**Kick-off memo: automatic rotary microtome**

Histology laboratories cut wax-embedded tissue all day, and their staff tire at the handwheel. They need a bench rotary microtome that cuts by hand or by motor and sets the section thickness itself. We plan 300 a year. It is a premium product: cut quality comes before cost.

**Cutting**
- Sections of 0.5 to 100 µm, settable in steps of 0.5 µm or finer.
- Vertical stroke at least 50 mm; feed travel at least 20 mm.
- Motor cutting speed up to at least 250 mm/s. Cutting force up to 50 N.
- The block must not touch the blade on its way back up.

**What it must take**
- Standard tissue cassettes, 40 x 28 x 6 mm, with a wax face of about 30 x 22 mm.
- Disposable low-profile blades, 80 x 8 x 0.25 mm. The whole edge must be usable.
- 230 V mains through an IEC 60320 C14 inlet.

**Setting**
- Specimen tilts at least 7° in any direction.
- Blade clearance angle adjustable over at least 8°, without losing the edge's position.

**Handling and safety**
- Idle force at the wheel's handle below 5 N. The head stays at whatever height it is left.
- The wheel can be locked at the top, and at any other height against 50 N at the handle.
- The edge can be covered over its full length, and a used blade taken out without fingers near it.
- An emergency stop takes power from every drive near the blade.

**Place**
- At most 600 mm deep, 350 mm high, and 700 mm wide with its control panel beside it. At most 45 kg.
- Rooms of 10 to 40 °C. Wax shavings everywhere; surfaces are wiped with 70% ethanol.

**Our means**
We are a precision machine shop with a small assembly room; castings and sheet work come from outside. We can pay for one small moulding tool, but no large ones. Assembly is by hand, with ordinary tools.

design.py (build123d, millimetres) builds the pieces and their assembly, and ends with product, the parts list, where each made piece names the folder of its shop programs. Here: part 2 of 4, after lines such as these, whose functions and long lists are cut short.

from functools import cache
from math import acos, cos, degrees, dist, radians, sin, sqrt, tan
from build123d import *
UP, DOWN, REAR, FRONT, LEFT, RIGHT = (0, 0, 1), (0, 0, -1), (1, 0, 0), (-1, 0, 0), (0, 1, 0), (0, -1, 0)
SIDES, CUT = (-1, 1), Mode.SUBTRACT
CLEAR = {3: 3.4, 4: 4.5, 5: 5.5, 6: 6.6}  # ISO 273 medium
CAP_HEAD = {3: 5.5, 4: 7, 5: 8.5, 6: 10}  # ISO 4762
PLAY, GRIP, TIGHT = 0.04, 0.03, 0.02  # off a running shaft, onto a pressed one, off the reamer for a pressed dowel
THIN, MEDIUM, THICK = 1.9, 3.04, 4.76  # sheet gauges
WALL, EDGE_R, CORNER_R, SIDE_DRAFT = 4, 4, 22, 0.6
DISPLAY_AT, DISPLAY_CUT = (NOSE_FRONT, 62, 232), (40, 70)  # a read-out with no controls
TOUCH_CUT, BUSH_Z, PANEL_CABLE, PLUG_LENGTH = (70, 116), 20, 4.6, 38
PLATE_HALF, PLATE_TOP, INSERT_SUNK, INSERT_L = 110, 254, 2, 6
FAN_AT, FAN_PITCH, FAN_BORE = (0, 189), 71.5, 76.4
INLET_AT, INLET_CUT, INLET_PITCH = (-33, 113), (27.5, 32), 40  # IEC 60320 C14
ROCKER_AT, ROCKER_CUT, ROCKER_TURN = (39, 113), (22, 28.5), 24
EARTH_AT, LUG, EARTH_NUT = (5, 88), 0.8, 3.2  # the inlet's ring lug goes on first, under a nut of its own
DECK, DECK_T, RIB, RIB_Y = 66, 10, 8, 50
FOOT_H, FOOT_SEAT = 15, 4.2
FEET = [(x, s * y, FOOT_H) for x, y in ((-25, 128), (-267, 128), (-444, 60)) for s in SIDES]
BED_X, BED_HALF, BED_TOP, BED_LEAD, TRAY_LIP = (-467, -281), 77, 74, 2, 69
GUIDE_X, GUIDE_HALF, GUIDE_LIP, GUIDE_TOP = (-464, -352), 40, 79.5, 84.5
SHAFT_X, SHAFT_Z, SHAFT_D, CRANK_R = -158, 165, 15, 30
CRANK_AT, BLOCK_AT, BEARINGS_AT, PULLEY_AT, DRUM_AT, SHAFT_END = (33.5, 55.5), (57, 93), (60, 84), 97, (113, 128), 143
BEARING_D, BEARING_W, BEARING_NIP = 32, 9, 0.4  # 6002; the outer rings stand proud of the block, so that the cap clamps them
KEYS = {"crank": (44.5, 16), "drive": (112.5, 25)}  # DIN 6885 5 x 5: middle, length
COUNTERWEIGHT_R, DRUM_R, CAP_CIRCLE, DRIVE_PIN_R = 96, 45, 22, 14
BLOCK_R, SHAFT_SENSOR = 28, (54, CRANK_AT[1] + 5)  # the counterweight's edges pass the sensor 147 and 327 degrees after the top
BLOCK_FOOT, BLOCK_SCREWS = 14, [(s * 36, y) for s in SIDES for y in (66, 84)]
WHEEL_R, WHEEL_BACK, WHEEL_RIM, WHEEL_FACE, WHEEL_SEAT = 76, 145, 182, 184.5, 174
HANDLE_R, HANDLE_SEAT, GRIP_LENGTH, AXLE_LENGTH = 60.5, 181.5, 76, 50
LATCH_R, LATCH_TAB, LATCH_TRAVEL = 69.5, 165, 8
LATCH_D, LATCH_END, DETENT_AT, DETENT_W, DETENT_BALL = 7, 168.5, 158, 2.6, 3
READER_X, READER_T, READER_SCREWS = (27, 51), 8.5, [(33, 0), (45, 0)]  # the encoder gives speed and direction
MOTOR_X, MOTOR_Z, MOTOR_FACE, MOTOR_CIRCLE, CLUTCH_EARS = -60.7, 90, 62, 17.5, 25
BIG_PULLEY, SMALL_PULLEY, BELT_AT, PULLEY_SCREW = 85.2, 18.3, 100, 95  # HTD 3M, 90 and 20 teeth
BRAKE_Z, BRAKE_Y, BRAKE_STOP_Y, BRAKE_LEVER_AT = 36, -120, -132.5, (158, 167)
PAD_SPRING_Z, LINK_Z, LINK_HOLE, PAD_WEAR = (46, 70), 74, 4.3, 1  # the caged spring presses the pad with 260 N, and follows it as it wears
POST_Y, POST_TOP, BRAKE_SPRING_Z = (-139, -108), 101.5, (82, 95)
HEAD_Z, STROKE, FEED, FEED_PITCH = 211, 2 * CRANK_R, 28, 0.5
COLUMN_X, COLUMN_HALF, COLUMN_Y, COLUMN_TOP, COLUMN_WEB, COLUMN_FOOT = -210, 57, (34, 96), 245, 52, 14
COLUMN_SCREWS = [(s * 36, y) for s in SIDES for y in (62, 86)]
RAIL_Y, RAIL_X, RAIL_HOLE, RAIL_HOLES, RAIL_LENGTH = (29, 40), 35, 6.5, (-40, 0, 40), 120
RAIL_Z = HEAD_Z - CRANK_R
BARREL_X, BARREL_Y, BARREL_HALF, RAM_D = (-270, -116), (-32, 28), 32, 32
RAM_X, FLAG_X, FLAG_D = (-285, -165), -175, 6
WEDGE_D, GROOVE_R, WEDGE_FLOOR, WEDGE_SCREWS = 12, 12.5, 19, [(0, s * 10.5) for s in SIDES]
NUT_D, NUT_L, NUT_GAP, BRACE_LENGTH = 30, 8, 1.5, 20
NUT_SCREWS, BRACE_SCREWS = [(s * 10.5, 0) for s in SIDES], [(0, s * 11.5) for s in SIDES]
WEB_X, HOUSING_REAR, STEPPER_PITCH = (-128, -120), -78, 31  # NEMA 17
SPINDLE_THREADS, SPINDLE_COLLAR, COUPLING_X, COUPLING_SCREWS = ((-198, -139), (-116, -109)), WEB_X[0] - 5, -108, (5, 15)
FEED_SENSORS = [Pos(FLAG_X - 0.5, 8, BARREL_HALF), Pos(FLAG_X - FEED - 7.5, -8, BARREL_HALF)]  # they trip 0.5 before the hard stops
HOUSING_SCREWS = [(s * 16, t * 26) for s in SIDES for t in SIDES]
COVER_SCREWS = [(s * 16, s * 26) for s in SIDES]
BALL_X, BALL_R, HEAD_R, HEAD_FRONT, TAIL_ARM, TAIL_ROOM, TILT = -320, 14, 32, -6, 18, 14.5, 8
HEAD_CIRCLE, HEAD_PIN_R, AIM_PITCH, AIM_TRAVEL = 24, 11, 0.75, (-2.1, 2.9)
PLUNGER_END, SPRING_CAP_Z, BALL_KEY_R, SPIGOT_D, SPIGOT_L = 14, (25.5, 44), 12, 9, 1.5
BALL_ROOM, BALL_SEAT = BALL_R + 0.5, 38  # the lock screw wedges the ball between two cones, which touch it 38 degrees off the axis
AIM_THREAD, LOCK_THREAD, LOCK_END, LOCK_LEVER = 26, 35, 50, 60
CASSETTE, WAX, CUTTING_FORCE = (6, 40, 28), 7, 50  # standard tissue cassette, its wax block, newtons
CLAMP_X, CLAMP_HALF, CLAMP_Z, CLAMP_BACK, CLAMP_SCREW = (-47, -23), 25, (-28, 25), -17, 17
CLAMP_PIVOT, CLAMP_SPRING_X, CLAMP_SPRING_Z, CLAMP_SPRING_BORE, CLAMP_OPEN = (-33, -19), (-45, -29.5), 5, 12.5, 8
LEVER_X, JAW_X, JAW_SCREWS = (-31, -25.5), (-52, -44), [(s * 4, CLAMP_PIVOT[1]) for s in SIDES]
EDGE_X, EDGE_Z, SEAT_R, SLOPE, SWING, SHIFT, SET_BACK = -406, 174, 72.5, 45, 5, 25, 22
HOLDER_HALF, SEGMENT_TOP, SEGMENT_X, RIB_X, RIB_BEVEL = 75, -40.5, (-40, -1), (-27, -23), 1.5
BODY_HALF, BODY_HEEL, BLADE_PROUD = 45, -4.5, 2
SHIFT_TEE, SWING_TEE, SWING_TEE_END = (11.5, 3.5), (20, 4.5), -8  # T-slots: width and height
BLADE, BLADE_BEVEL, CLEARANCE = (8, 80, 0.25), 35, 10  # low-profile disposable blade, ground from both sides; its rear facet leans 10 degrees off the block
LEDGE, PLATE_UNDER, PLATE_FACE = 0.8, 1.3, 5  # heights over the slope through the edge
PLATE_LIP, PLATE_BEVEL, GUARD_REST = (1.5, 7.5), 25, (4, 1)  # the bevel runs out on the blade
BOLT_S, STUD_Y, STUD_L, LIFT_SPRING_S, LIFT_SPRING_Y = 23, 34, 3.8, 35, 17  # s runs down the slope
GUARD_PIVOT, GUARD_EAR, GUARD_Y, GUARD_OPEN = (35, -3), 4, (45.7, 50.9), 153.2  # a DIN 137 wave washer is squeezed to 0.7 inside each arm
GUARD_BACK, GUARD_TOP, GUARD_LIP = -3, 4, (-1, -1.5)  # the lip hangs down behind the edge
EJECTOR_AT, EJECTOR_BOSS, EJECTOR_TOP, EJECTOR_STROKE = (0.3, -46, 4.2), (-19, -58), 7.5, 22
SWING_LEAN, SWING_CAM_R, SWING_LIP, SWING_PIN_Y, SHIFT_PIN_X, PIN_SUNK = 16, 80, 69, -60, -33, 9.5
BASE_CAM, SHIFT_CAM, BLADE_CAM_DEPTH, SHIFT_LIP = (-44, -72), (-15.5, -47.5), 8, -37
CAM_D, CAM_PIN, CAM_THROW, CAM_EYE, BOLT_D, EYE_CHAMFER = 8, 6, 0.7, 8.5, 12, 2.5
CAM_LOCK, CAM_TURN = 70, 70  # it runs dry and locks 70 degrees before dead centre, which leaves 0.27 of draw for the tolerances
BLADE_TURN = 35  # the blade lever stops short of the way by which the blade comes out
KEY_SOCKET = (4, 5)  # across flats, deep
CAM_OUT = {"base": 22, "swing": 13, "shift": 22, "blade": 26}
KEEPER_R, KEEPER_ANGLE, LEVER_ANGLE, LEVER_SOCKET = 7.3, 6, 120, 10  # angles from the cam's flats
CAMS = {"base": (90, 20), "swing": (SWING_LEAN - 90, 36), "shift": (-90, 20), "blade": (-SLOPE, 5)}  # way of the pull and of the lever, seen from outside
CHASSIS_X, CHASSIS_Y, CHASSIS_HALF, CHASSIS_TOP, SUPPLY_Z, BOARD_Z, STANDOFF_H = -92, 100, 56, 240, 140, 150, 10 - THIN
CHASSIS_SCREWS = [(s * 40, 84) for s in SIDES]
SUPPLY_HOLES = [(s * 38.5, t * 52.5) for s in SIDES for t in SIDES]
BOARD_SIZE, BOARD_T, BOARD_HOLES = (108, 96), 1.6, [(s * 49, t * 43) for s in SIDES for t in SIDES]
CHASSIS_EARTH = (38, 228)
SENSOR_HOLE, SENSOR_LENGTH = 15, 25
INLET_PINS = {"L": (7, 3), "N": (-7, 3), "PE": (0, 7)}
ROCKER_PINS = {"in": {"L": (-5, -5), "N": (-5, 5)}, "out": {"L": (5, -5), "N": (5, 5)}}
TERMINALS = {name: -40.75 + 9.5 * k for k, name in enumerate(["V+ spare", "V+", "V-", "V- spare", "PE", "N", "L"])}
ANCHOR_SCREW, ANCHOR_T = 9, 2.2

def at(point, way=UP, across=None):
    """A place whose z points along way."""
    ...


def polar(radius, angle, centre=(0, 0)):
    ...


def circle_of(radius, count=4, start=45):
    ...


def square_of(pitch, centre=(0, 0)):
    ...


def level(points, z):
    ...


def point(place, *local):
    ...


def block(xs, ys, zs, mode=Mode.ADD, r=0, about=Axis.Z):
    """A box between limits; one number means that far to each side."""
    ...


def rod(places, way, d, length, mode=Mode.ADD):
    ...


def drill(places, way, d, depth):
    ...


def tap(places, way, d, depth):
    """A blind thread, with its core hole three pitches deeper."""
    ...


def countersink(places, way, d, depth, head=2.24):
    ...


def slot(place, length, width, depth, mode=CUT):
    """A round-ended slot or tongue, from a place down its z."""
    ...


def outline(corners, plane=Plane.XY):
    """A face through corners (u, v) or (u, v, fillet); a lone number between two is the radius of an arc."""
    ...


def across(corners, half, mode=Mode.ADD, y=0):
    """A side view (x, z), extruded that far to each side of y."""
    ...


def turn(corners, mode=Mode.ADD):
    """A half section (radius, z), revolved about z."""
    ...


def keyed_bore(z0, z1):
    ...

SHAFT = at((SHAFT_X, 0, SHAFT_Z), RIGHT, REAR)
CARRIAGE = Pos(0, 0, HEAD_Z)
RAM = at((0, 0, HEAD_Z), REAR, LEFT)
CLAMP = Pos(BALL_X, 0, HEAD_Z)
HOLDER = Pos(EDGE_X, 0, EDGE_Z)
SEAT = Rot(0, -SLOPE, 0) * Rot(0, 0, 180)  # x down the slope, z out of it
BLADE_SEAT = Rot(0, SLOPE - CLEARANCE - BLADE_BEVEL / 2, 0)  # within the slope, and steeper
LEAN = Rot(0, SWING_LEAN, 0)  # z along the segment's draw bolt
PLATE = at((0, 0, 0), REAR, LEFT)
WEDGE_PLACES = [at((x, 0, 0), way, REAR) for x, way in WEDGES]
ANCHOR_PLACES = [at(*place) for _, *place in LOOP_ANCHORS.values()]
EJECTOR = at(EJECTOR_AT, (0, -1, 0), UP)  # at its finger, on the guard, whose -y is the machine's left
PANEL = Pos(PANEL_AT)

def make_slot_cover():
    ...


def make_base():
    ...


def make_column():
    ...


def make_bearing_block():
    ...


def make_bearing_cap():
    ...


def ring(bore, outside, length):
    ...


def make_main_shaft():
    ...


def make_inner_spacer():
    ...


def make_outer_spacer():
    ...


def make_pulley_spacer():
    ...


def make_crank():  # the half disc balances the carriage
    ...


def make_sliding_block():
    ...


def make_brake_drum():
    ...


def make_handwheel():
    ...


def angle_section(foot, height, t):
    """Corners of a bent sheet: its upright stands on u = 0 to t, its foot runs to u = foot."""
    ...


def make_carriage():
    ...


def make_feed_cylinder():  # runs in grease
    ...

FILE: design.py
def make_guide_wedge():
    r = WEDGE_D / 2
    with BuildPart() as wedge:
        rod([(0, 0, GROOVE_R + 1)], UP, WEDGE_D - 0.03, BARREL_HALF - GROOVE_R - 1.4)
        extrude(outline([(0, GROOVE_R), (r, GROOVE_R + r), (r, BARREL_HALF), (-r, BARREL_HALF), (-r, GROOVE_R + r)], Plane.YZ), amount=r, both=True, mode=Mode.INTERSECT)
        drill([(0, 0, WEDGE_FLOOR)], UP, 9.3, BARREL_HALF)
    return wedge.part


def make_wedge_cover():
    with BuildPart() as cover:
        block(7, 15.5, (0, MEDIUM), r=3)
        drill(level(WEDGE_SCREWS, 0), UP, CLEAR[3], MEDIUM)
    return cover.part


def make_feed_nut():  # M8 x 0.5; it carries the feed and the cut
    with BuildPart() as nut:
        add(ring(8, NUT_D, NUT_L))
        countersink(level(NUT_SCREWS, NUT_L), DOWN, 3, NUT_L)
        drill(level(BRACE_SCREWS, 0), UP, 3, NUT_L)
    return nut.part


def make_bracing_nut():  # floats on two shoulder screws, whose springs draw the feed nut onto its working flank with 70 N
    with BuildPart() as nut:
        add(ring(8, NUT_D, NUT_L))
        drill(level(BRACE_SCREWS, 0), UP, 4.2, NUT_L)
    return nut.part


def make_feed_spindle():
    (tip, _), (_, nut_end), collar = *SPINDLE_THREADS, SPINDLE_COLLAR
    with BuildPart() as spindle:
        turn([(0, tip), (3.5, tip), (4, tip + 0.5), (4, collar - 3), (7, collar - 3), (7, collar), (4, collar),
              (4, nut_end - 0.5), (3.5, nut_end), (2.5, nut_end), (2.5, nut_end + 10), (0, nut_end + 10)])
        block((2, 3), 3, (nut_end + 2, nut_end + 10), CUT)
    return spindle.part


def make_feed_housing():
    with BuildPart() as housing:
        block(22, 31, (BARREL_X[1], HOUSING_REAR), r=4)
        rod([(0, 0, WEB_X[0])], UP, RAM_D - PLAY, BARREL_X[1] - WEB_X[0])
        drill([(0, 0, WEB_X[0])], UP, 8.2, WEB_X[1] - WEB_X[0])
        drill([(0, 0, WEB_X[1])], UP, 24, HOUSING_REAR - WEB_X[1])
        drill([(-22, 0, -97)], REAR, 22, 44)  # reaches the coupling's screws
        drill(level(HOUSING_SCREWS, HOUSING_REAR), DOWN, CLEAR[4], HOUSING_REAR - BARREL_X[1])
        tap([point(RAM.inverse() * ANCHOR_PLACES[0], 0, -ANCHOR_SCREW, 0)], RIGHT, 3, 7)
    return housing.part


def make_stepper_plate():  # NEMA 17
    with BuildPart() as plate:
        block(23, 33, (0, THICK), r=4)
        drill([(0, 0, 0)], UP, 22.3, THICK)
        drill(level(HOUSING_SCREWS, 0), UP, CLEAR[4], THICK)
        countersink(level(square_of(STEPPER_PITCH), 0), UP, 3, THICK)
    return plate.part


# ---- Specimen head, about the centre of the ball

def socket_depth(radius):
    return (BALL_R + PLAY - radius * sin(radians(BALL_SEAT))) / cos(radians(BALL_SEAT))


def head_body_blank():
    rear = RAM_X[0] - BALL_X
    with BuildPart() as body:
        turn([(BALL_ROOM, HEAD_FRONT), (HEAD_R, HEAD_FRONT), (HEAD_R, rear - 1), (HEAD_R - 1, rear), (CLEAR[5] / 2, rear), (CLEAR[5] / 2, rear - 5.5),
              (TAIL_ROOM / 2, rear - 5.5), (TAIL_ROOM / 2, socket_depth(TAIL_ROOM / 2)), (BALL_ROOM, socket_depth(BALL_ROOM))])
    return body.part


def make_head_body():  # ball, screws and plungers run in grease
    with BuildPart() as body:
        add(head_body_blank())
        tap(level(circle_of(HEAD_CIRCLE), HEAD_FRONT), UP, 4, 8)
        drill([(0, -HEAD_PIN_R, RAM_X[0] - BALL_X)], DOWN, 4, 7)
        for way in (RIGHT, REAR):  # aiming screws, M6 x 0.75; the cut presses the tail down on the lower one
            drill([(0, 0, TAIL_ARM)], way, 6, HEAD_R)
            drill([Vector(0, 0, TAIL_ARM) + Vector(way) * 20], way, CLEAR[6], HEAD_R)
        for way in (LEFT, FRONT):  # plungers and their caps, M10 x 0.75
            drill([(0, 0, TAIL_ARM)], way, 6.8, HEAD_R)
            for d, deeper in ((10, 1.5), (9.3, 4)):
                drill([Vector(0, 0, TAIL_ARM) + Vector(way) * (SPRING_CAP_Z[0] - deeper)], way, d, HEAD_R)
        drill([(0, 0, 0)], LEFT, 8, HEAD_R)  # the lock screw presses from above, the way that the ball already lies
        drill([(0, 0, 0)], FRONT, 4 - TIGHT, HEAD_R)  # key pin
    return body.part


def make_head_cap():
    with BuildPart() as cap:
        turn([(8.1, -12), (HEAD_R - 1, -12), (HEAD_R, -11), (HEAD_R, HEAD_FRONT), (BALL_ROOM, HEAD_FRONT), *((r, -socket_depth(r)) for r in (BALL_ROOM, 8.1))])
        countersink(level(circle_of(HEAD_CIRCLE), -12), UP, 4, 6)
    return cap.part


def make_head_ball():  # with the clamp off, a key reaches the head screw through its bore and the head comes off whole
    stem, tail, tip = -sqrt(BALL_R**2 - 6**2), sqrt(BALL_R**2 - 4**2), CLAMP_BACK - SPIGOT_L
    with BuildPart() as ball:
        turn([(0, tip), (SPIGOT_D / 2 - PLAY, tip), (SPIGOT_D / 2 - PLAY, CLAMP_BACK), (6, CLAMP_BACK),
              (6, stem), -BALL_R, (4, tail), (4, TAIL_ARM + 4.5), (0, TAIL_ARM + 4.5)])
        drill([(0, 0, tip)], UP, 5, 50)
        drill([(0, 0, tip)], UP, 6, 13.5)
        block((-BALL_R, 1 - BALL_KEY_R), 2 + PLAY, BALL_R, CUT)  # the key pin lets it tilt, but not roll
    return ball.part


def make_aiming_screw():  # M6 x 0.75, knurled
    neck = HEAD_R - AIM_TRAVEL[0]
    with BuildPart() as screw:
        turn([(0, 4), (2.5, 4), (3, 4.5), (3, neck), (7, neck), (7, neck + 13), (6, neck + 14), (0, neck + 14)])
    return screw.part


def make_plunger():
    with BuildPart() as plunger:
        turn([(0, 4), (3, 4), (3.35, 4.4), (3.35, PLUNGER_END), (0, PLUNGER_END)])
    return plunger.part


def make_spring_cap():  # M10 x 0.75, knurled
    z0, z1 = SPRING_CAP_Z
    with BuildPart() as cap:
        turn([(0, z0), (4.4, z0), (5, z0 + 0.6), (5, HEAD_R - 1.5), (4.4, HEAD_R - 1.5), (4.4, HEAD_R), (6.5, HEAD_R), (6.5, z1), (0, z1)])
        drill([(0, 0, PLUNGER_END)], UP, 6.8, SPRINGS["plunger"][4])
    return cap.part


def lever_seat(end):
    """The flats and thread by which a clamp lever sits on a shaft's end."""
    for s in SIDES:
        block((3 * s, 5 * s), 5, (end - LEVER_SOCKET, end), CUT)
    tap([(0, 0, end)], DOWN, 4, 8)


def make_lock_screw():  # M8
    with BuildPart() as screw:
        turn([(0, BALL_R), (3, BALL_R), (4, BALL_R + 1), (4, LOCK_END), (0, LOCK_END)])
        lever_seat(LOCK_END)
    return screw.part


def make_clamp_back():  # set to any angle on the ball's spigot, and screwed tight
    with BuildPart() as back:
        block((CLAMP_X[1], CLAMP_BACK), CLAMP_HALF, CLAMP_Z)
        drill([(CLAMP_BACK, 0, 0)], FRONT, SPIGOT_D, SPIGOT_L + 0.3)
        countersink([(CLAMP_X[1], 0, 0)], REAR, 6, 6)
        drill([(CLAMP_BACK, s * CLAMP_SCREW, 0) for s in SIDES], FRONT, 4, 6)
    return back.part


def make_clamp_body():  # takes a 40 x 28 tissue cassette; the cut presses that up against the fixed jaw
    (face, rear), (bottom, top), ledge = CLAMP_X, CLAMP_Z, CASSETTE[2] / 2
    (px, pz), opened = CLAMP_PIVOT, radians(CLAMP_OPEN)
    lever_stop = px + (LEVER_X[0] - px - (top - pz) * sin(opened)) / cos(opened)
    with BuildPart() as body:
        across([(rear, top), (face, top), (JAW_X[0], ledge + 5), (JAW_X[0], ledge), (face, ledge), (face, -13), (-37, -13), (-37, bottom), (rear, bottom)], CLAMP_HALF)
        block((lever_stop, rear), 8.1, CLAMP_Z, CUT)
        drill([(CLAMP_SPRING_X[0], 0, CLAMP_SPRING_Z)], REAR, CLAMP_SPRING_BORE, 10)
        drill([(px, -CLAMP_HALF, pz)], LEFT, 5 - TIGHT, 2 * CLAMP_HALF)
        screws = [(face, s * CLAMP_SCREW, 0) for s in SIDES]
        drill(screws, REAR, CLEAR[4], rear - face)
        drill(screws, REAR, 8, 5)
    return body.part


def make_cassette_lever():
    (front, rear), nose = LEVER_X, JAW_X[1]
    with BuildPart() as lever:
        across([(nose, -24), (nose, -14), (front, -14, 3.5), (front, 29, 3.5), (nose, 29, 1), (nose, 56, 1), (nose + 4, 56, 1), (nose + 4, 34, 3.5), (rear, 34, 5), (rear, -24, 3)], 8)
        drill([(CLAMP_PIVOT[0], -8, CLAMP_PIVOT[1])], LEFT, 5.03, 16)
        drill([(CLAMP_SPRING_X[1], 0, CLAMP_SPRING_Z)], FRONT, CLAMP_SPRING_BORE, 2)
        tap([(nose, y, z) for y, z in JAW_SCREWS], REAR, 3, 5.5)
    return lever.part


def make_cassette_jaw():
    with BuildPart() as jaw:
        block(JAW_X, 18, (-25, -CASSETTE[2] / 2), r=1, about=Axis.X)
        screws = [(JAW_X[0], y, z) for y, z in JAW_SCREWS]
        drill(screws, REAR, CLEAR[3], 8)
        drill(screws, REAR, 6, 4.5)
    return jaw.part


# ---- Blade holder, about the cutting edge

def cam_place(name):
    """Where an eccentric comes out of its block, turned as it locks."""
    x, _, z = {"base": (BASE_CAM[0], 0, BASE_CAM[1]), "swing": point(LEAN, 0, 0, -SWING_CAM_R),
               "shift": (SHIFT_CAM[0], 0, SHIFT_CAM[1]), "blade": point(SEAT, BOLT_S, 0, -BLADE_CAM_DEPTH)}[name]
    y = {"base": -HOLDER_HALF, "blade": -BODY_HALF}.get(name, HOLDER_HALF)
    return at((x, y, z), (0, y, 0), (-y, 0, 0)) * Rot(0, 0, CAMS[name][1] - LEVER_ANGLE)


def keeper_place(name):
    return cam_place(name) * Pos(*polar(KEEPER_R, KEEPER_ANGLE))


def cam_bore(name, depth):
    with Locations(cam_place(name)):
        drill([(0, 0, 0)], DOWN, CAM_D, depth)
        tap([(*polar(KEEPER_R, KEEPER_ANGLE), 0)], DOWN, 4, 7.5)


def make_holder_base():
    sole, rear = BED_TOP + 1.5 - EDGE_Z, 18
    with BuildPart() as base:
        across([(-58, sole), (rear, sole), (rear, -sqrt(SEAT_R**2 - rear**2)), SEAT_R, polar(SEAT_R, 222), (-58, -52)], HOLDER_HALF)
        block((-10, 40), BODY_HALF, (-79, 0), CUT, r=5)
        block(60, GUIDE_HALF, (sole, GUIDE_TOP - EDGE_Z), CUT)
        drill([(BASE_CAM[0], 0, BASE_CAM[1] + 8.5)], DOWN, BOLT_D, 30)
        with Locations(LEAN):
            drill([(0, 0, 0)], DOWN, BOLT_D, 100)
            drill([(0, SWING_PIN_Y, 0)], DOWN, 4 - TIGHT, SEAT_R + PIN_SUNK)
        cam_bore("base", HOLDER_HALF + 12)
        cam_bore("swing", HOLDER_HALF + 12)
    return base.part


def make_holder_segment():
    top = SEGMENT_TOP
    with BuildPart() as segment:
        across([polar(SEAT_R, 223), -SEAT_R, polar(SEAT_R, 283.5), (SEGMENT_X[1], top), (RIB_X[1], top), (RIB_X[1], top + 4), (RIB_X[0] + RIB_BEVEL, top + 4),
                (RIB_X[0], top + 2), (RIB_X[0], top), (SEGMENT_X[0], top)], HOLDER_HALF)
        with Locations(LEAN):
            block((9.5, 60), BODY_HALF, 100, CUT, r=6.5)
        for width, roof, depth in ((BOLT_D + 0.4, 6, 20), (*SWING_TEE, SWING_TEE[1])):
            slot(LEAN * Pos(SWING_TEE_END + 20, 0, roof - SWING_LIP), 40 + width, width, depth)
        slot(LEAN * Pos(0, SWING_PIN_Y, 4 - SEAT_R), 2 * SEAT_R * sin(radians(SWING)) + 4, 5, 5)  # ends the swing
        drill([(SHIFT_CAM[0], 0, SHIFT_CAM[1] - 8.5)], UP, BOLT_D, 30)
        drill([(SHIFT_PIN_X, 0, top)], DOWN, 4 - TIGHT, PIN_SUNK)
        cam_bore("shift", 2 * HOLDER_HALF)
    return segment.part


def seat_point(s, n, place=SEAT):
    x, _, z = point(place, s, 0, n)
    return x, z


def make_blade_body():
    sole, toe = SEGMENT_TOP, seat_point(55, LEDGE)
    with BuildPart() as body:
        across([(BODY_HEEL, sole), seat_point(BLADE_PROUD, 0, SEAT * BLADE_SEAT), seat_point(BLADE_PROUD, LEDGE), toe, (toe[0], sole)], BODY_HALF)
        with Locations(SEAT * BLADE_SEAT):
            block((0, BLADE[0]), BODY_HALF, (0, 10), CUT)
        block((RIB_X[0] - 0.05, RIB_X[1] + 0.05), BODY_HALF, (sole, sole + 4.3), CUT)
        with Locations((SHIFT_CAM[0], 0, 0)):
            block(3.4, BODY_HALF, (sole, SHIFT_LIP), CUT)
            block(SHIFT_TEE[0] / 2, BODY_HALF, (SHIFT_LIP, SHIFT_LIP + SHIFT_TEE[1]), CUT)
        slot(at((SHIFT_PIN_X, 0, sole), DOWN, LEFT), 2 * SHIFT + 4, 5, 3)  # ends the shift
        with Locations(SEAT):
            drill([(BOLT_S, y, LEDGE) for y in (-STUD_Y, 0, STUD_Y)], DOWN, BOLT_D, 28)
            drill([(LIFT_SPRING_S, s * LIFT_SPRING_Y, LEDGE) for s in SIDES], DOWN, 5.5, 7)
            for s in SIDES:
                tap([(GUARD_PIVOT[0], s * BODY_HALF, GUARD_PIVOT[1])], (0, -s, 0), 3, 8)
        cam_bore("blade", BODY_HALF + 12)
    return body.part


def make_pressure_plate():
    nose, root = (seat_point(s, BLADE[2], BLADE_SEAT) for s in PLATE_LIP)
    (s, n), rise = GUARD_REST, tan(radians(PLATE_BEVEL))
    bevel = [(s + (PLATE_FACE - n) / rise, PLATE_FACE), (nose[0], n - (s - nose[0]) * rise)]
    with BuildPart() as plate:
        across([nose, root, (root[0], PLATE_UNDER), (48, PLATE_UNDER), (48, LEDGE), (54, LEDGE), (54, PLATE_FACE), *bevel], BLADE[1] / 2)
        rod([(BOLT_S, s * STUD_Y, PLATE_UNDER) for s in SIDES], DOWN, BOLT_D - 0.2, STUD_L)  # guides
        add(draw_bolt([(0, BLADE_CAM_DEPTH + PLATE_UNDER)]).moved(Pos(BOLT_S, 0, -BLADE_CAM_DEPTH)))  # the eye is one with the plate
        chamfer(plate.edges().group_by(Axis.Z)[0], EYE_CHAMFER)  # clears the block at the least clearance angle
    return plate.part


def draw_bolt(head):
    """An eye bolt with its origin on the eccentric's axis and its head toward +z."""
    r, room, lock = BOLT_D / 2 - PLAY, (CAM_EYE - CAM_PIN) / 2, radians(CAM_LOCK)
    eye = sqrt(room**2 - (CAM_THROW * sin(lock)) ** 2) - CAM_THROW * cos(lock)
    with BuildPart() as bolt:
        turn([(0, -7.5), (r, -7.5), (r, head[0][1]), *head])
        drill([(0, -r, eye)], LEFT, CAM_EYE, BOLT_D)
    return bolt.part


def tee_head(z, radius=8.5, height=3):
    return [(radius, z), (radius, z + height), (0, z + height)]


def make_base_bolt():
    return draw_bolt(tee_head(EDGE_Z + BASE_CAM[1] - GUIDE_LIP))


def make_swing_bolt():
    return draw_bolt(tee_head(SWING_CAM_R - SWING_LIP))


def make_shift_bolt():
    lip = SHIFT_LIP - SHIFT_CAM[1]
    return draw_bolt([(3, lip - 4.3), (3, lip), *tee_head(lip, 5.4, 2.5)])


def cam_pin(name):
    pull, lever = CAMS[name]
    return polar(CAM_THROW, pull + CAM_LOCK - lever + LEVER_ANGLE)


def notch_skew(name):
    return (CAM_TURN - BLADE_TURN) / 2 if name == "blade" else 0


def make_eccentric(name):
    """z = 0 is the side of its block. A screw head in the notch keeps it in and ends its turn."""
    inner = BOLT_D / 2 + 0.3 - (BODY_HALF if name == "blade" else HOLDER_HALF)
    end, r = CAM_OUT[name], (CAM_D - PLAY) / 2
    notch = r * cos(radians(CAM_TURN - notch_skew(name) - KEEPER_ANGLE) + acos((KEEPER_R**2 + r**2 - 4**2) / (2 * KEEPER_R * r)))
    with BuildPart() as shaft:
        rod([(0, 0, inner)], UP, 2 * r, end - inner)
        chamfer(shaft.edges().group_by(Axis.Z)[-1], 0.4)
        rod([(*cam_pin(name), inner)], DOWN, CAM_PIN, 11.5)
        with Locations(Rot(0, 0, notch_skew(name))):
            block((notch, 5), 5, (-0.1, 3.3), CUT)
        if name == "swing":  # turned by a 4 mm hexagon key
            hexagon(KEY_SOCKET[0], end, -KEY_SOCKET[1], CUT)
            drill([(0, 0, end)], DOWN, 4, 6)
        else:
            lever_seat(end)
    return shaft.part


def make_clamp_lever():
    """z = 0 is the end of the shaft; the arm points along +x."""
    with BuildPart() as lever:
        turn([(0, -LEVER_SOCKET), (6.3, -LEVER_SOCKET), (6.6, 2.5), (0, 2.5)])
        with BuildSketch(Plane.XY.offset(2.5)):
            add(outline([(0, -6), (42, -4.5, 1.5), (42, 4.5, 1.5), (0, 6)]))
        extrude(amount=-4, taper=1.5)
        for y in (-2.4, 0, 2.4):
            slot(Pos(32, y, 2.5), 14, 1.2, 0.6)
        with BuildSketch(Rot(0, 0, -LEVER_ANGLE)):
            Circle(CAM_D / 2 + 0.02)
            with Locations([(5.03 * s, 0) for s in SIDES]):
                Rectangle(4, 10, mode=CUT)
        extrude(amount=-LEVER_SOCKET, taper=-0.5, mode=CUT)
        drill([(0, 0, 0)], UP, CLEAR[4], 2.5)
    return lever.part


def make_blade_guard():
    (s, n), r, (inner, outer), (bar, under) = GUARD_PIVOT, GUARD_EAR, GUARD_Y, GUARD_REST
    with BuildPart() as guard:
        across([(GUARD_BACK, GUARD_LIP[1]), GUARD_LIP, (GUARD_LIP[0], under), (s - r, under), (s - r, n), -r, (s, n - r), -r, (s + r, n),
                (s + r, GUARD_TOP), (GUARD_BACK, GUARD_TOP)], outer)
        fillet(guard.edges().filter_by(Axis.Z).group_by(Axis.X)[0].sort_by(Axis.Y)[-1], 1.8)
        block((bar, 60), inner, 10, CUT, r=3.5)
        drill([(s, -outer, n)], LEFT, 4.1, 2 * outer)
        # The ejector's guide
        block((GUARD_BACK, bar), EJECTOR_BOSS, (under, EJECTOR_TOP))
        fillet(guard.edges().filter_by(Axis.Z).sort_by_distance((bar, -outer, under))[0], 3.5)
        with Locations(EJECTOR):
            drill([(0, 0, -EJECTOR_STROKE - 3)], UP, 4.1, 50)
        slot(at((EJECTOR_AT[0], EJECTOR_AT[1] + EJECTOR_STROKE / 2, EJECTOR_TOP), UP, LEFT), EJECTOR_STROKE + 2, 2.1, EJECTOR_TOP - under)
    return guard.part


def make_ejector():  # its cross pin pushes the blade out to the right by the strip that stands proud of the clamp
    button = EJECTOR_AT[1] - EJECTOR_BOSS[1] + SPRINGS["ejector"][4]
    with BuildPart() as ejector:
        turn([(0, -2.5), (2, -2.5), (2, button), (4, button), (4, button + 4), (0, button + 4)])
        drill([(-2, 0, 0)], REAR, 2 - TIGHT, 4)
    return ejector.part


# ---- Electrics

def make_chassis():  # stands on y = 0, z = 0; the board's side is -y
    with BuildPart() as chassis:
        extrude(outline(angle_section(26, CHASSIS_TOP - DECK, THIN), Plane((0, THIN, 0), RIGHT, FRONT)), amount=CHASSIS_HALF, both=True)
        drill([(x, y - CHASSIS_Y, 0) for x, y in CHASSIS_SCREWS], UP, CLEAR[5], THIN)
        drill([(x, 0, SUPPLY_Z - DECK + z) for x, z in SUPPLY_HOLES], LEFT, CLEAR[3], THIN)
        drill([(x, 0, BOARD_Z - DECK + z) for x, z in BOARD_HOLES], LEFT, 4.2, THIN)
        drill([point(Pos(-CHASSIS_X, -CHASSIS_Y, -DECK) * ANCHOR_PLACES[1], 0, -ANCHOR_SCREW, 0)], LEFT, 3, THIN)
    return chassis.part


def make_controller_board():
    with BuildPart() as board:
        block(BOARD_SIZE[0] / 2, BOARD_SIZE[1] / 2, (0, BOARD_T))
        drill(level(BOARD_HOLES, 0), UP, 3.2, BOARD_T)
    return board.part


SPRINGS = {  # wire, outside, active coils, free length, fitted length
    "brake": (0.9, 11, 5, 22, BRAKE_SPRING_Z[1] - BRAKE_SPRING_Z[0]),
    "pad": (2.2, 11.4, 6, 29.5, PAD_SPRING_Z[1] - PAD_SPRING_Z[0]),
    "latch": (0.5, 6.5, 9, 28, 9),
    "wedge": (1.4, 9, 5, 18.5, BARREL_HALF - WEDGE_FLOOR),
    "bracing": (0.9, 6.3, 6, 15.5, BRACE_LENGTH - NUT_GAP - NUT_L),
    "ejector": (0.45, 5.4, 18, 41, 34),
    "clamp": (1.4, 12, 5, 25.5, CLAMP_SPRING_X[1] - CLAMP_SPRING_X[0]),
    "plunger": (0.9, 6.4, 18, 42, 28),
    "lift": (0.5, 5, 5, 10, 7.5),
}


def make_spring(name):
    wire, outside, _, _, length = SPRINGS[name]
    return ring(outside - 2 * wire, outside, length)


# ---- Standard parts and bought units

def hexagon(flats, z, height, mode=Mode.ADD):
    with BuildSketch(Plane.XY.offset(z)) as section:
        RegularPolygon(flats / 2, 6, major_radius=False)
    extrude(section.sketch, amount=height, mode=mode)


def cross_recess(d, top):
    block(d / 2, d / 10, (top - d / 2.5, top), CUT)
    block(d / 10, d / 2, (top - d / 2.5, top), CUT)


@cache
def cap_screw(d, length):
    with BuildPart() as screw:
        turn([(0, -length), (d / 2, -length), (d / 2, 0), (CAP_HEAD[d] / 2, 0), (CAP_HEAD[d] / 2, d), (0, d)])
        hexagon(max(d - 1, 2.5), d, -0.55 * d, CUT)
    return screw.part


@cache
def sunk_screw(d, length, cross=False):
    head = d if cross else 1.12 * d
    with BuildPart() as screw:
        turn([(0, -length), (d / 2, -length), (d / 2, d / 2 - head), (head, 0), (0, 0)])
        cross_recess(d, 0) if cross else hexagon({3: 2, 4: 2.5, 5: 3, 6: 4}[d], 0, -0.44 * d, CUT)
    return screw.part


@cache
def pan_screw(d, length):
    r, high = {3: (2.8, 2.4), 4: (4, 3.1)}[round(d)]
    with BuildPart() as screw:
        turn([(0, -length), (d / 2, -length), (d / 2, 0), (r, 0), (r, high, 0.6 * high), (0, high)])
        cross_recess(d, high)
    return screw.part


@cache
def set_screw(d, length):
    with BuildPart() as screw:
        rod([(0, 0, 0)], DOWN, d, length)
        hexagon(d / 2, 0, -2.3, CUT)
    return screw.part


@cache
def shoulder_screw(d, length, thread, thread_length, head, high):
    with BuildPart() as screw:
        rod([(0, 0, 0)], DOWN, thread, thread_length)
        rod([(0, 0, 0)], UP, d, length)
        rod([(0, 0, length)], UP, head, high)
        hexagon(d / 2, length + high, -0.6 * high, CUT)
    return screw.part


@cache
def nut(d, flats, high):
    with BuildPart() as part:
        hexagon(flats, 0, high)
        drill([(0, 0, 0)], UP, d, high)
    return part.part


def pin(d, length):
    return ring(0, d, length)


@cache
def stud(d, length, flange, high):
    with BuildPart() as part:
        rod([(0, 0, 0)], UP, flange, high)
        rod([(0, 0, 0)], DOWN, d, length)
    return part.part


def parallel_key(length):
    with BuildPart() as key:
        slot(Pos(0, 0, 5), length, 5, 5, Mode.ADD)
    return key.part


def make_insert():
    return ring(4, 5, -INSERT_L)


def make_foot():
    with BuildPart() as foot:
        turn([(2.75, 0), (15, 0), (12, -FOOT_H, 1), (5.5, -FOOT_H), (5.5, -FOOT_SEAT), (2.75, -FOOT_SEAT)])
    return foot.part


def make_rail(fixed):
    """Half of a crossed roller guide, along z, mounted on y = 0 (moving) or y = 11 (fixed); the fixed half carries the cage."""
    s, high = (1 if fixed else -1), RAIL_Y[1] - RAIL_Y[0]
    holes = [(s * RAIL_HOLE, high, z) for z in RAIL_HOLES]
    with BuildPart() as rail:
        block((s * 0.8, s * 11), (0, high), RAIL_LENGTH / 2)
        with Locations(Pos(0, high / 2, 0) * Rot(0, 0, 45)):
            block(2.02, 2.02, RAIL_LENGTH, CUT)
            if fixed:
                block((-2, 2.1), (-2.1, 2), (RAIL_LENGTH - CRANK_R) / 2)
        drill(holes, RIGHT, 5 if fixed else 4.3, high)
        if not fixed:
            drill(holes, RIGHT, 7.2, 6)
    return rail.part


def make_pulley(outside, hub, span):
    with BuildPart() as pulley:
        rod([(0, 0, span[0])], UP, hub, span[1] - span[0])
        rod([(0, 0, BELT_AT - 1)], UP, outside, 11)
        rod([(0, 0, BELT_AT - 2), (0, 0, BELT_AT + 10)], UP, outside + 5, 1)
        if outside == BIG_PULLEY:
            keyed_bore(*span)
        else:
            drill([(0, 0, span[0])], UP, 8, span[1] - span[0])
            drill([(0, 0, PULLEY_SCREW)], REAR, 3, hub / 2)
    return pulley.part


def make_belt():
    span = dist((SHAFT_X, SHAFT_Z), (MOTOR_X, MOTOR_Z))
    wrap = degrees(acos((BIG_PULLEY - SMALL_PULLEY) / 2 / span))
    with BuildPart() as belt:
        for more, mode in ((1.3, Mode.ADD), (0, CUT)):
            big, small = BIG_PULLEY / 2 + more, SMALL_PULLEY / 2 + more
            run = [polar(big, wrap), -big, (-big, 0), -big, polar(big, -wrap), polar(small, -wrap, (span, 0)), -small, polar(small, wrap, (span, 0))]
            extrude(outline(run), amount=9, mode=mode)
    return belt.part


def make_gear_motor():
    with BuildPart() as motor:
        rod([(0, 0, 0)], DOWN, 42, 105)
        rod([(0, 0, 0)], UP, 25, 2)
        drill([(0, 0, 2)], DOWN, 8.1, 12)
        drill(level(circle_of(MOTOR_CIRCLE), 0), DOWN, 4, 8)
    return motor.part


def make_clutch_field():
    with BuildPart() as field:
        block(CLUTCH_EARS + 5, 17, (0, 2), r=5)
        rod([(0, 0, 0)], UP, 33, 20)
        drill([(0, 0, 0)], UP, 14.1, 20)
        drill([(s * CLUTCH_EARS, 0, 0) for s in SIDES], UP, CLEAR[4], 2)
    return field.part


def make_clutch_rotor():
    with BuildPart() as rotor:
        turn([(4, 1), (7, 1), (7, 20.2), (17, 20.2), (17, 26), (4, 26), (4, 46), (0, 46), (0, 19), (4, 19)])
        block((3.52, 5), 3, (5, 19))
        block((3.5, 5), 3, (27, 46), CUT)
    return rotor.part


def make_stepper():
    with BuildPart() as motor:
        block(21, 21, (0, 34), r=4)
        rod([(0, 0, 0)], DOWN, 22, 2)
        drill([(0, 0, -2)], UP, 5.1, 12)
        drill(level(square_of(STEPPER_PITCH), 0), UP, 3, 4.5)
    return motor.part


def motor_shaft(d, length):
    with BuildPart() as shaft:
        rod([(0, 0, -9.9)], UP, d, length + 9.9)
        block((d / 2 - 0.5, d), d, (length - 15, length), CUT)
    return shaft.part


def make_coupling():
    with BuildPart() as coupling:
        add(ring(5, 16, 20))
        drill([(0, 0, z) for z in COUPLING_SCREWS], REAR, 3, 8)
    return coupling.part


def make_sensor():
    with BuildPart() as sensor:
        block((0, SENSOR_LENGTH), 4, (0, 8))
        drill([(SENSOR_HOLE, 0, 0)], UP, 3.2, 8)
    return sensor.part


def make_tie_mount():
    with BuildPart() as mount:
        block(6.5, 6.5, (0, 1), r=1)
        block(4, 2.5, (0, 4))
        block(2, 3, (1, 2.8), CUT)
    return mount.part


def make_loop_anchor():
    with BuildPart() as anchor:
        block(5, (-ANCHOR_SCREW - 4, 5), (0, ANCHOR_T), r=1)
        block(4, 2.5, (0, 4))
        block(2, 3, (ANCHOR_T, 3.2), CUT)
        drill([(0, -ANCHOR_SCREW, 0)], UP, 3.2, ANCHOR_T)
    return anchor.part


def make_encoder_reader():
    with BuildPart() as reader:
        block(READER_X, 8, (-READER_T, 0), r=1)
        drill(level(READER_SCREWS, 0), DOWN, 3, 6.5)
    return reader.part


def make_detent_body():
    with BuildPart() as body:
        rod([(0, 0, 0)], UP, 4, 5)
        drill([(0, 0, 0)], UP, DETENT_BALL + 0.05, 4)
    return body.part


def make_fan_frame():
    with BuildPart() as frame:
        block(40, 40, (0, 4), r=3.5)
        block(40, 40, (21, 25), r=3.5)
        rod([(0, 0, 0)], UP, 79.6, 25)
        drill([(0, 0, 0)], UP, FAN_BORE, 25)
        rod([(0, 0, 0)], UP, 35, 3)
        block(39, 2, (0, 3))
        block(2, 39, (0, 3))
        drill(level(square_of(FAN_PITCH), 0), UP, 4.3, 25)
    return frame.part


def make_fan_rotor():
    with BuildPart() as rotor:
        rod([(0, 0, 3.4)], UP, 35, 21)
        with Locations([Rot(0, 0, k * 360 / 7) * Pos(25, 0, 14) * Rot(50, 0, 0) for k in range(7)]):
            Box(22, 20, 1)
    return rotor.part


def make_fan_guard():
    reach = FAN_PITCH / sqrt(2)
    with BuildPart() as arm:
        across([(2.5, 4.2), (reach - 11, 4.2), (reach - 7, 0), (reach - 3, 0), (reach - 3, 1.6), (reach - 6.4, 1.6), (reach - 10.4, 5.8), (2.5, 5.8)], 0.75)
        add(ring(4.5, 8.5, 1.6).moved(Pos(reach, 0, 0)))
    with BuildPart() as guard:
        with Locations((0, 0, 3.8)):
            for radius in (9, 16, 23, 30, 37):
                Torus(radius, 0.8)
        with PolarLocations(0, 4, 45):
            add(arm.part)
        for s in SIDES:
            block(3, (s * 1.4, s * 3), (4.2, 5.8))
    return guard.part

def make_inlet():
    with BuildPart() as inlet:
        extrude(outline([(-27, 0, 6), (-14, -17, 3), (14, -17, 3), (27, 0, 6), (14, 17, 3), (-14, 17, 3)]), amount=3)
        block(15, 17, (0, 5), r=2)
        block(INLET_CUT[0] / 2 - 0.2, INLET_CUT[1] / 2 - 0.2, (-24, 0), r=2)
        extrude(outline([(-12.3, -3.3), (12.3, -3.3), (12.3, 8.3), (7.3, 13.3), (-7.3, 13.3), (-12.3, 8.3)], Plane.XY.offset(5)), amount=-16.5, mode=CUT)
        with Locations(*INLET_PINS.values()):
            block(1, 2, (-12, 3.5))
            block(0.4, 2.4, (-32, -20))
        block(12, (-14.5, -6), (3.5, 5), CUT)
        block(11.5, (-14, -6.5), (3.5, 5))  # drawer of the 5 x 20 fuse
        block(3.5, (-8, -6), (3.5, 5), CUT)
        drill([(s * INLET_PITCH / 2, 0, 0) for s in SIDES], UP, CLEAR[3], 3)
    return inlet.part


def snaps(half, panel, width):
    """Two barbs that spring out behind a panel whose cut-out reaches to x = +-half."""
    for s in SIDES:
        across([(s * (half - 0.5), -panel - 0.05), (s * (half + 0.6), -panel - 0.05), (s * (half - 0.5), -panel - 3.5)], width / 2)


def make_switch_body():
    with BuildPart() as body:
        block(15.5, 12.5, (0, 2), r=1)
        block(ROCKER_CUT[1] / 2 - 0.15, ROCKER_CUT[0] / 2 - 0.15, (-18, 0))
        block(11.7, 9.2, (-6, 2), CUT)
        snaps(ROCKER_CUT[1] / 2, THIN, 10)
        with Locations(*ROCKER_PINS["in"].values(), *ROCKER_PINS["out"].values()):
            block(0.4, 2.4, (-26, -18))
    return body.part


def make_rocker():
    with BuildPart() as rocker:
        across([(-10.5, -0.5), (0, -3), (11, 0), (9.5, 9), 40, (-10.5, 4)], 9)
    return rocker.part


def make_stop_body():
    with BuildPart() as body:
        rod([(0, 0, 0)], UP, 39, 1)
        rod([(0, 0, 0)], UP, 19, 7)
        rod([(0, 0, 0)], DOWN, 16, 12)
        rod([(0, 0, 0)], DOWN, 15, 26)
        for s in SIDES:
            block(1.4, (s * 4, s * 4.5), (-32, -26))
    return body.part


def make_stop_head():
    with BuildPart() as head:
        turn([(9.6, 5), (11.5, 5), (11.5, 15, 2), (16, 18), (16, 24, 1.5), -70, (0, 26), (0, 11), (9.6, 11)])
        drill(level(circle_of(16.2, 40), 19), UP, 1.2, 6)
    return head.part


def make_supply():
    with BuildPart() as supply:
        block((-64.5, 47.5), 48.5, (0, 30))
        block(64.5, 48.5, (0, 3))
        block((47.5, 62.5), (-46, 22), (0, 17))
        rod([(56, y, 17) for y in TERMINALS.values()], UP, 6.6, 2.5)
        drill([(z, x, 0) for x, z in SUPPLY_HOLES], UP, 3, 3)  # screws may enter 3 at most
    return supply.part


def make_display(cut, screen):
    with BuildPart() as display:
        block(cut[1] / 2 + 3, cut[0] / 2 + 3, (0, 2), r=3)
        block(screen[1] / 2, screen[0] / 2, (1.6, 2), CUT)
        block(cut[1] / 2 - 0.2, cut[0] / 2 - 0.2, (-8, 0))
        snaps(cut[1] / 2, WALL, 12)
    return display.part


def make_bush():
    with BuildPart() as bush:
        turn([(0, -9), (5.4, -9), (6.5, -WALL - 0.05), (6, -WALL - 0.05), (6, 0), (7.5, 0), (7, 3.5), (0, 3.5)])
        drill([(0, 0, -9)], UP, PANEL_CABLE, 13)
    return bush.part


def make_plug():
    with BuildPart() as plug:
        turn([(0, -3), (6.2, -3), (6.2, 7), (8, 7), (8, 2), (9.5, 2), (9.5, 11), (7.5, 11), (7.5, 30), (5.5, PLUG_LENGTH), (0, PLUG_LENGTH)])
        drill(level(circle_of(3.5, 5), -3), UP, 1.3, 9)
    return plug.part


def make_socket():
    with BuildPart() as socket:
        turn([(0, -11), (8, -11), (8, 0), (9.5, 0), (9.5, 1.5), (8, 1.5), (8, 7), (6.3, 7), (6.3, -3), (0, -3)])
        rod(level(circle_of(3.5, 5), -15), UP, 1.2, 20)
    return socket.part


def make_blade():
    width, length, thick = BLADE
    facet = thick / 2 / tan(radians(BLADE_BEVEL / 2))
    with BuildPart() as blade:
        across([(0, thick / 2), (facet, 0), (width, 0), (width, thick), (facet, thick)], length / 2)
    return blade.part


def make_specimen():
    deep, wide, high = CASSETTE
    with BuildPart() as specimen:
        block((-deep, 0), wide / 2, high / 2)
        block((-deep - WAX, -deep), 15, 11, r=2, about=Axis.X)
    return specimen.part


def copies(name, last, first=1):
    return [f"{name}-{k}" for k in range(first, last + 1)]


def put(names, way=UP, travel=60):
    return {"put": [names] if isinstance(names, str) else names, "from": way, "travel": travel}


def group(name, first, *steps):
    return {"group": name, "steps": [{"put": [first] if isinstance(first, str) else first}, *steps]}


def joint(name, kind, on, place, span=None, **more):
    """A joint along the z of a place; it moves the body of the same name."""
    axis = Vector(point(place, 0, 0, 1)) - place.position
    return {"name": name, "type": kind, "on": on, "moves": name, "at": place.position, "axis": axis, **({"range": span} if span else {}), **more}


def thread(male, d, pitch, start, end):
    start, end = (p if isinstance(p, tuple) else (0, 0, p) for p in (start, end))
    return {"male": male, "d": d, "pitch": pitch, "from": start, "to": end}


def unit(name, material, finish, grams, *threads):
    return {"bought": name, "material": material, "finish": finish, "grams": grams, **({"threads": threads} if threads else {})}


if __name__ == "__main__":
    SLOPED = HOLDER * SEAT
    cams = {name: HOLDER * cam_place(name) for name in CAMS}
    bolts = {"base": HOLDER * at((BASE_CAM[0], 0, BASE_CAM[1]), DOWN, REAR), "swing": HOLDER * LEAN * Pos(0, 0, -SWING_CAM_R),
             "shift": HOLDER * Pos(SHIFT_CAM[0], 0, SHIFT_CAM[1]), "blade": SLOPED * Pos(BOLT_S, 0, -BLADE_CAM_DEPTH)}
    aims, plungers = ([at((BALL_X + TAIL_ARM, 0, HEAD_Z), way) for way in ways] for ways in ((DOWN, LEFT), (UP, RIGHT)))
    lock = at((BALL_X, 0, HEAD_Z), UP, REAR) * Rot(0, 0, LOCK_LEVER - LEVER_ANGLE)
    levers = [place * Rot(0, 0, LEVER_ANGLE) for place in (*(cams[name] * Pos(0, 0, CAM_OUT[name]) for name in ("base", "shift", "blade")), lock * Pos(0, 0, LOCK_END))]
    levers[1] *= Rot(0, 0, 180)  # it points rearward, clear of the folded guard's ejector
    pivots = [SLOPED * at((GUARD_PIVOT[0], s * BODY_HALF, GUARD_PIVOT[1]), (0, s, 0)) for s in SIDES]
    guides = [Pos(COLUMN_X + s * RAIL_X, RAIL_Y[0], 0) * Rot(0, 90 - 90 * s, 0) for s in SIDES]
    thrusts = [at((WEB_X[0], 0, HEAD_Z), FRONT), at((WEB_X[1], 0, HEAD_Z), REAR)]
    stepper, catch = RAM * Pos(0, 0, HOUSING_REAR + THICK), SHAFT * Pos(0, 0, -POST_Y[0])
    handle, crank_pin = SHAFT * Pos(0, HANDLE_R, HANDLE_SEAT), SHAFT * Pos(0, CRANK_R, CRANK_AT[0] - 9.5)
    latch = at((SHAFT_X, -WHEEL_BACK, SHAFT_Z + LATCH_R), LEFT)
    fan, inlet = at((-THIN, *FAN_AT), FRONT, RIGHT), PLATE * Pos(*INLET_AT)
    switch, display = at((0, *ROCKER_AT), REAR, UP), at(DISPLAY_AT, FRONT, UP)
    earths = [at((-THIN - 1, *EARTH_AT), REAR), at((CHASSIS_X + CHASSIS_EARTH[0], CHASSIS_Y - 1, CHASSIS_EARTH[1]), LEFT)]
    sensors = [*(CARRIAGE * place for place in FEED_SENSORS), at((SHAFT_X + SHAFT_SENSOR[0], -SHAFT_SENSOR[1], SHAFT_Z + BLOCK_R), UP, FRONT),
               Pos(SHAFT_X, BRAKE_Y - 9, POST_TOP), at((SHAFT_X - 4, POST_Y[0] + 3, SHAFT_Z + LATCH_R), LEFT, REAR)]
    lifts = [SLOPED * Pos(LIFT_SPRING_S, s * LIFT_SPRING_Y, PLATE_UNDER - SPRINGS["lift"][4]) for s in SIDES]
    brake_spring, clamp_spring = Pos(SHAFT_X, BRAKE_Y, BRAKE_SPRING_Z[0]), CLAMP * at((CLAMP_SPRING_X[0], 0, CLAMP_SPRING_Z), REAR)
    clamp_pivot = CLAMP * at((CLAMP_PIVOT[0], 20, CLAMP_PIVOT[1]), RIGHT)
    fan_screws = [PLATE * Pos(*p) for p in square_of(FAN_PITCH, FAN_AT)]
    inlet_screws = [inlet * Pos(s * INLET_PITCH / 2, 0) for s in SIDES]
    wedges = [CARRIAGE * place for place in WEDGE_PLACES]
    braces = [RAM * Pos(*p, RAM_X[1] + NUT_L) for p in BRACE_SCREWS]
    detent, latch_spring = at((SHAFT_X, -DETENT_AT, SHAFT_Z + LATCH_R), DOWN), SHAFT * Pos(0, LATCH_R, LATCH_END)
    detent_ball = detent * Pos(0, 0, LATCH_D / 2 - PLAY + sqrt(DETENT_BALL**2 - DETENT_W**2) / 2)
    pad_spring, ejector = Pos(SHAFT_X, BRAKE_Y, PAD_SPRING_Z[0]), SLOPED * EJECTOR
    ejector_spring = ejector * Pos(0, 0, EJECTOR_AT[1] - EJECTOR_BOSS[1])
    bush = PANEL * at((0, 0, BUSH_Z), REAR)

    assembly = Compound(children=[
        Pos() * make_base(),  # Base-1
        *[Pos(p) * make_foot() for p in FEET],  # Foot
        *[at((x, y, z - FOOT_SEAT), DOWN) * cap_screw(5, 12) for x, y, z in FEET],  # Foot screw
        Pos(COLUMN_X, 0, DECK) * make_column(),  # Column-1
        *[Pos(COLUMN_X + x, y, DECK + COLUMN_FOOT) * cap_screw(6, 25) for x, y in COLUMN_SCREWS],  # Frame screw
        *[Pos(0, 0, RAIL_Z) * place * make_rail(True) for place in guides],  # Fixed rail
        *[CARRIAGE * place * make_rail(False) for place in guides],  # Moving rail
        *[Pos(0, 0, RAIL_Z) * place * at((RAIL_HOLE, COLUMN_WEB - RAIL_Y[0], z), LEFT) * cap_screw(5, 20) for place in guides for z in RAIL_HOLES],  # Fixed rail screw
        *[CARRIAGE * place * at((-RAIL_HOLE, 5, z), LEFT) * cap_screw(4, 12) for place in guides for z in RAIL_HOLES],  # Moving rail screw
        *[at((COLUMN_X + RAIL_X + 21, RAIL_Y[1] - 3, RAIL_Z + z), REAR) * set_screw(4, 10) for z in RAIL_HOLES],  # Preload screw
        CARRIAGE * make_carriage(),  # Carriage-1
        RAM * Pos(0, 0, BARREL_X[0] - THIN) * make_slot_cover(),  # Slot cover-1
        *[CARRIAGE * at((BARREL_X[0] - THIN, y, z), FRONT) * sunk_screw(3, 8) for y, z in COVER_SCREWS],  # Cover screw
        RAM * make_feed_cylinder(),  # Feed cylinder-1
        *[place * make_guide_wedge() for place in wedges],  # Guide wedge
        *[place * Pos(0, 0, WEDGE_FLOOR) * make_spring("wedge") for place in wedges],  # Wedge spring
        *[place * Pos(0, 0, BARREL_HALF) * make_wedge_cover() for place in wedges],  # Wedge cover
        *[place * Pos(*p, BARREL_HALF + MEDIUM) * cap_screw(3, 8) for place in wedges for p in WEDGE_SCREWS],  # Wedge screw
        CARRIAGE * Pos(FLAG_X, 0, 9) * pin(FLAG_D, 30),  # Limit pin-1
        RAM * Pos(0, 0, RAM_X[1]) * make_feed_nut(),  # Feed nut-1
        RAM * Pos(0, 0, RAM_X[1] + NUT_L + NUT_GAP) * make_bracing_nut(),  # Bracing nut-1
        *[place * Pos(0, 0, NUT_GAP + NUT_L) * make_spring("bracing") for place in braces],  # Bracing spring
        *[place * shoulder_screw(4, BRACE_LENGTH, 3, 7, 7, 3) for place in braces],  # Bracing screw
        *[RAM * Pos(*p, RAM_X[1] + NUT_L) * sunk_screw(3, 16) for p in NUT_SCREWS],  # Feed nut screw
        RAM * make_feed_spindle(),  # Feed spindle-1
        RAM * make_feed_housing(),  # Feed housing-1
        *[place * ring(8.2, 16, 3.5) for place in thrusts],  # Thrust bearing seat
        *[place * Pos(0, 0, 3.5) * ring(8, 16, 1.5) for place in thrusts],  # Thrust bearing runner
        thrusts[1] * Pos(0, 0, 5) * nut(8, 13, 4),  # Spindle nut-1
        RAM * Pos(0, 0, COUPLING_X) * make_coupling(),  # Coupling-1
        *[RAM * at((8, 0, COUPLING_X + z), REAR) * set_screw(3, 6) for z in COUPLING_SCREWS],  # Coupling screw
        RAM * Pos(0, 0, HOUSING_REAR) * make_stepper_plate(),  # Stepper plate-1
        stepper * make_stepper(),  # Feed motor-1
        stepper * Rot(180, 0, 0) * motor_shaft(5, 24),  # Feed motor shaft-1
        *[RAM * at((*p, HOUSING_REAR), DOWN) * sunk_screw(3, 8) for p in square_of(STEPPER_PITCH)],  # Stepper screw
        *[stepper * Pos(*p) * cap_screw(4, 50) for p in HOUSING_SCREWS],  # Housing screw
        SHAFT * make_bearing_block(),  # Bearing block-1
        *[Pos(SHAFT_X + x, -y, DECK + BLOCK_FOOT) * cap_screw(6, 25) for x, y in BLOCK_SCREWS],  # Frame screw
        *[SHAFT * Pos(0, 0, z) * ring(21, BEARING_D, BEARING_W) for z in BEARINGS_AT],  # Bearing outer ring
        *[SHAFT * Pos(0, 0, z) * ring(SHAFT_D, 20.4, BEARING_W) for z in BEARINGS_AT],  # Bearing inner ring
        SHAFT * Pos(0, 0, BEARINGS_AT[0] + BEARING_W) * make_inner_spacer(),  # Inner spacer-1
        SHAFT * Pos(0, 0, BEARINGS_AT[0] + BEARING_W) * make_outer_spacer(),  # Outer spacer-1
        SHAFT * Pos(0, 0, BLOCK_AT[1]) * make_pulley_spacer(),  # Pulley spacer-1
        SHAFT * Pos(0, 0, BLOCK_AT[1]) * make_bearing_cap(),  # Bearing cap-1
        *[SHAFT * Pos(*p, BLOCK_AT[1] + MEDIUM) * sunk_screw(4, 10) for p in circle_of(CAP_CIRCLE)],  # Bearing cap screw
        SHAFT * make_main_shaft(),  # Main shaft-1
        SHAFT * at((SHAFT_D / 2 - 3, 0, KEYS["crank"][0]), REAR, UP) * parallel_key(KEYS["crank"][1]),  # Crank key-1
        SHAFT * at((SHAFT_D / 2 - 3, 0, KEYS["drive"][0]), REAR, UP) * parallel_key(KEYS["drive"][1]),  # Drive key-1
        SHAFT * make_crank(),  # Crank-1
        SHAFT * Pos(0, CRANK_R, CRANK_AT[1] - 30) * pin(10, 30),  # Crank pin-1
        crank_pin * make_sliding_block(),  # Sliding block-1
        SHAFT * make_pulley(BIG_PULLEY, 30, (PULLEY_AT, DRUM_AT[0])),  # Shaft pulley-1
        SHAFT * make_brake_drum(),  # Brake drum-1
        SHAFT * Pos(0, 0, DRUM_AT[1]) * ring(60, 80, 2),  # Encoder ring-1
        catch * make_encoder_reader(),  # Encoder reader-1
        *[catch * Pos(*p, THICK) * sunk_screw(3, 10) for p in READER_SCREWS],  # Reader screw
        SHAFT * Pos(0, -DRIVE_PIN_R, DRUM_AT[1] - 12) * pin(5, 20),  # Drive pin-1
        SHAFT * make_handwheel(),  # Handwheel-1
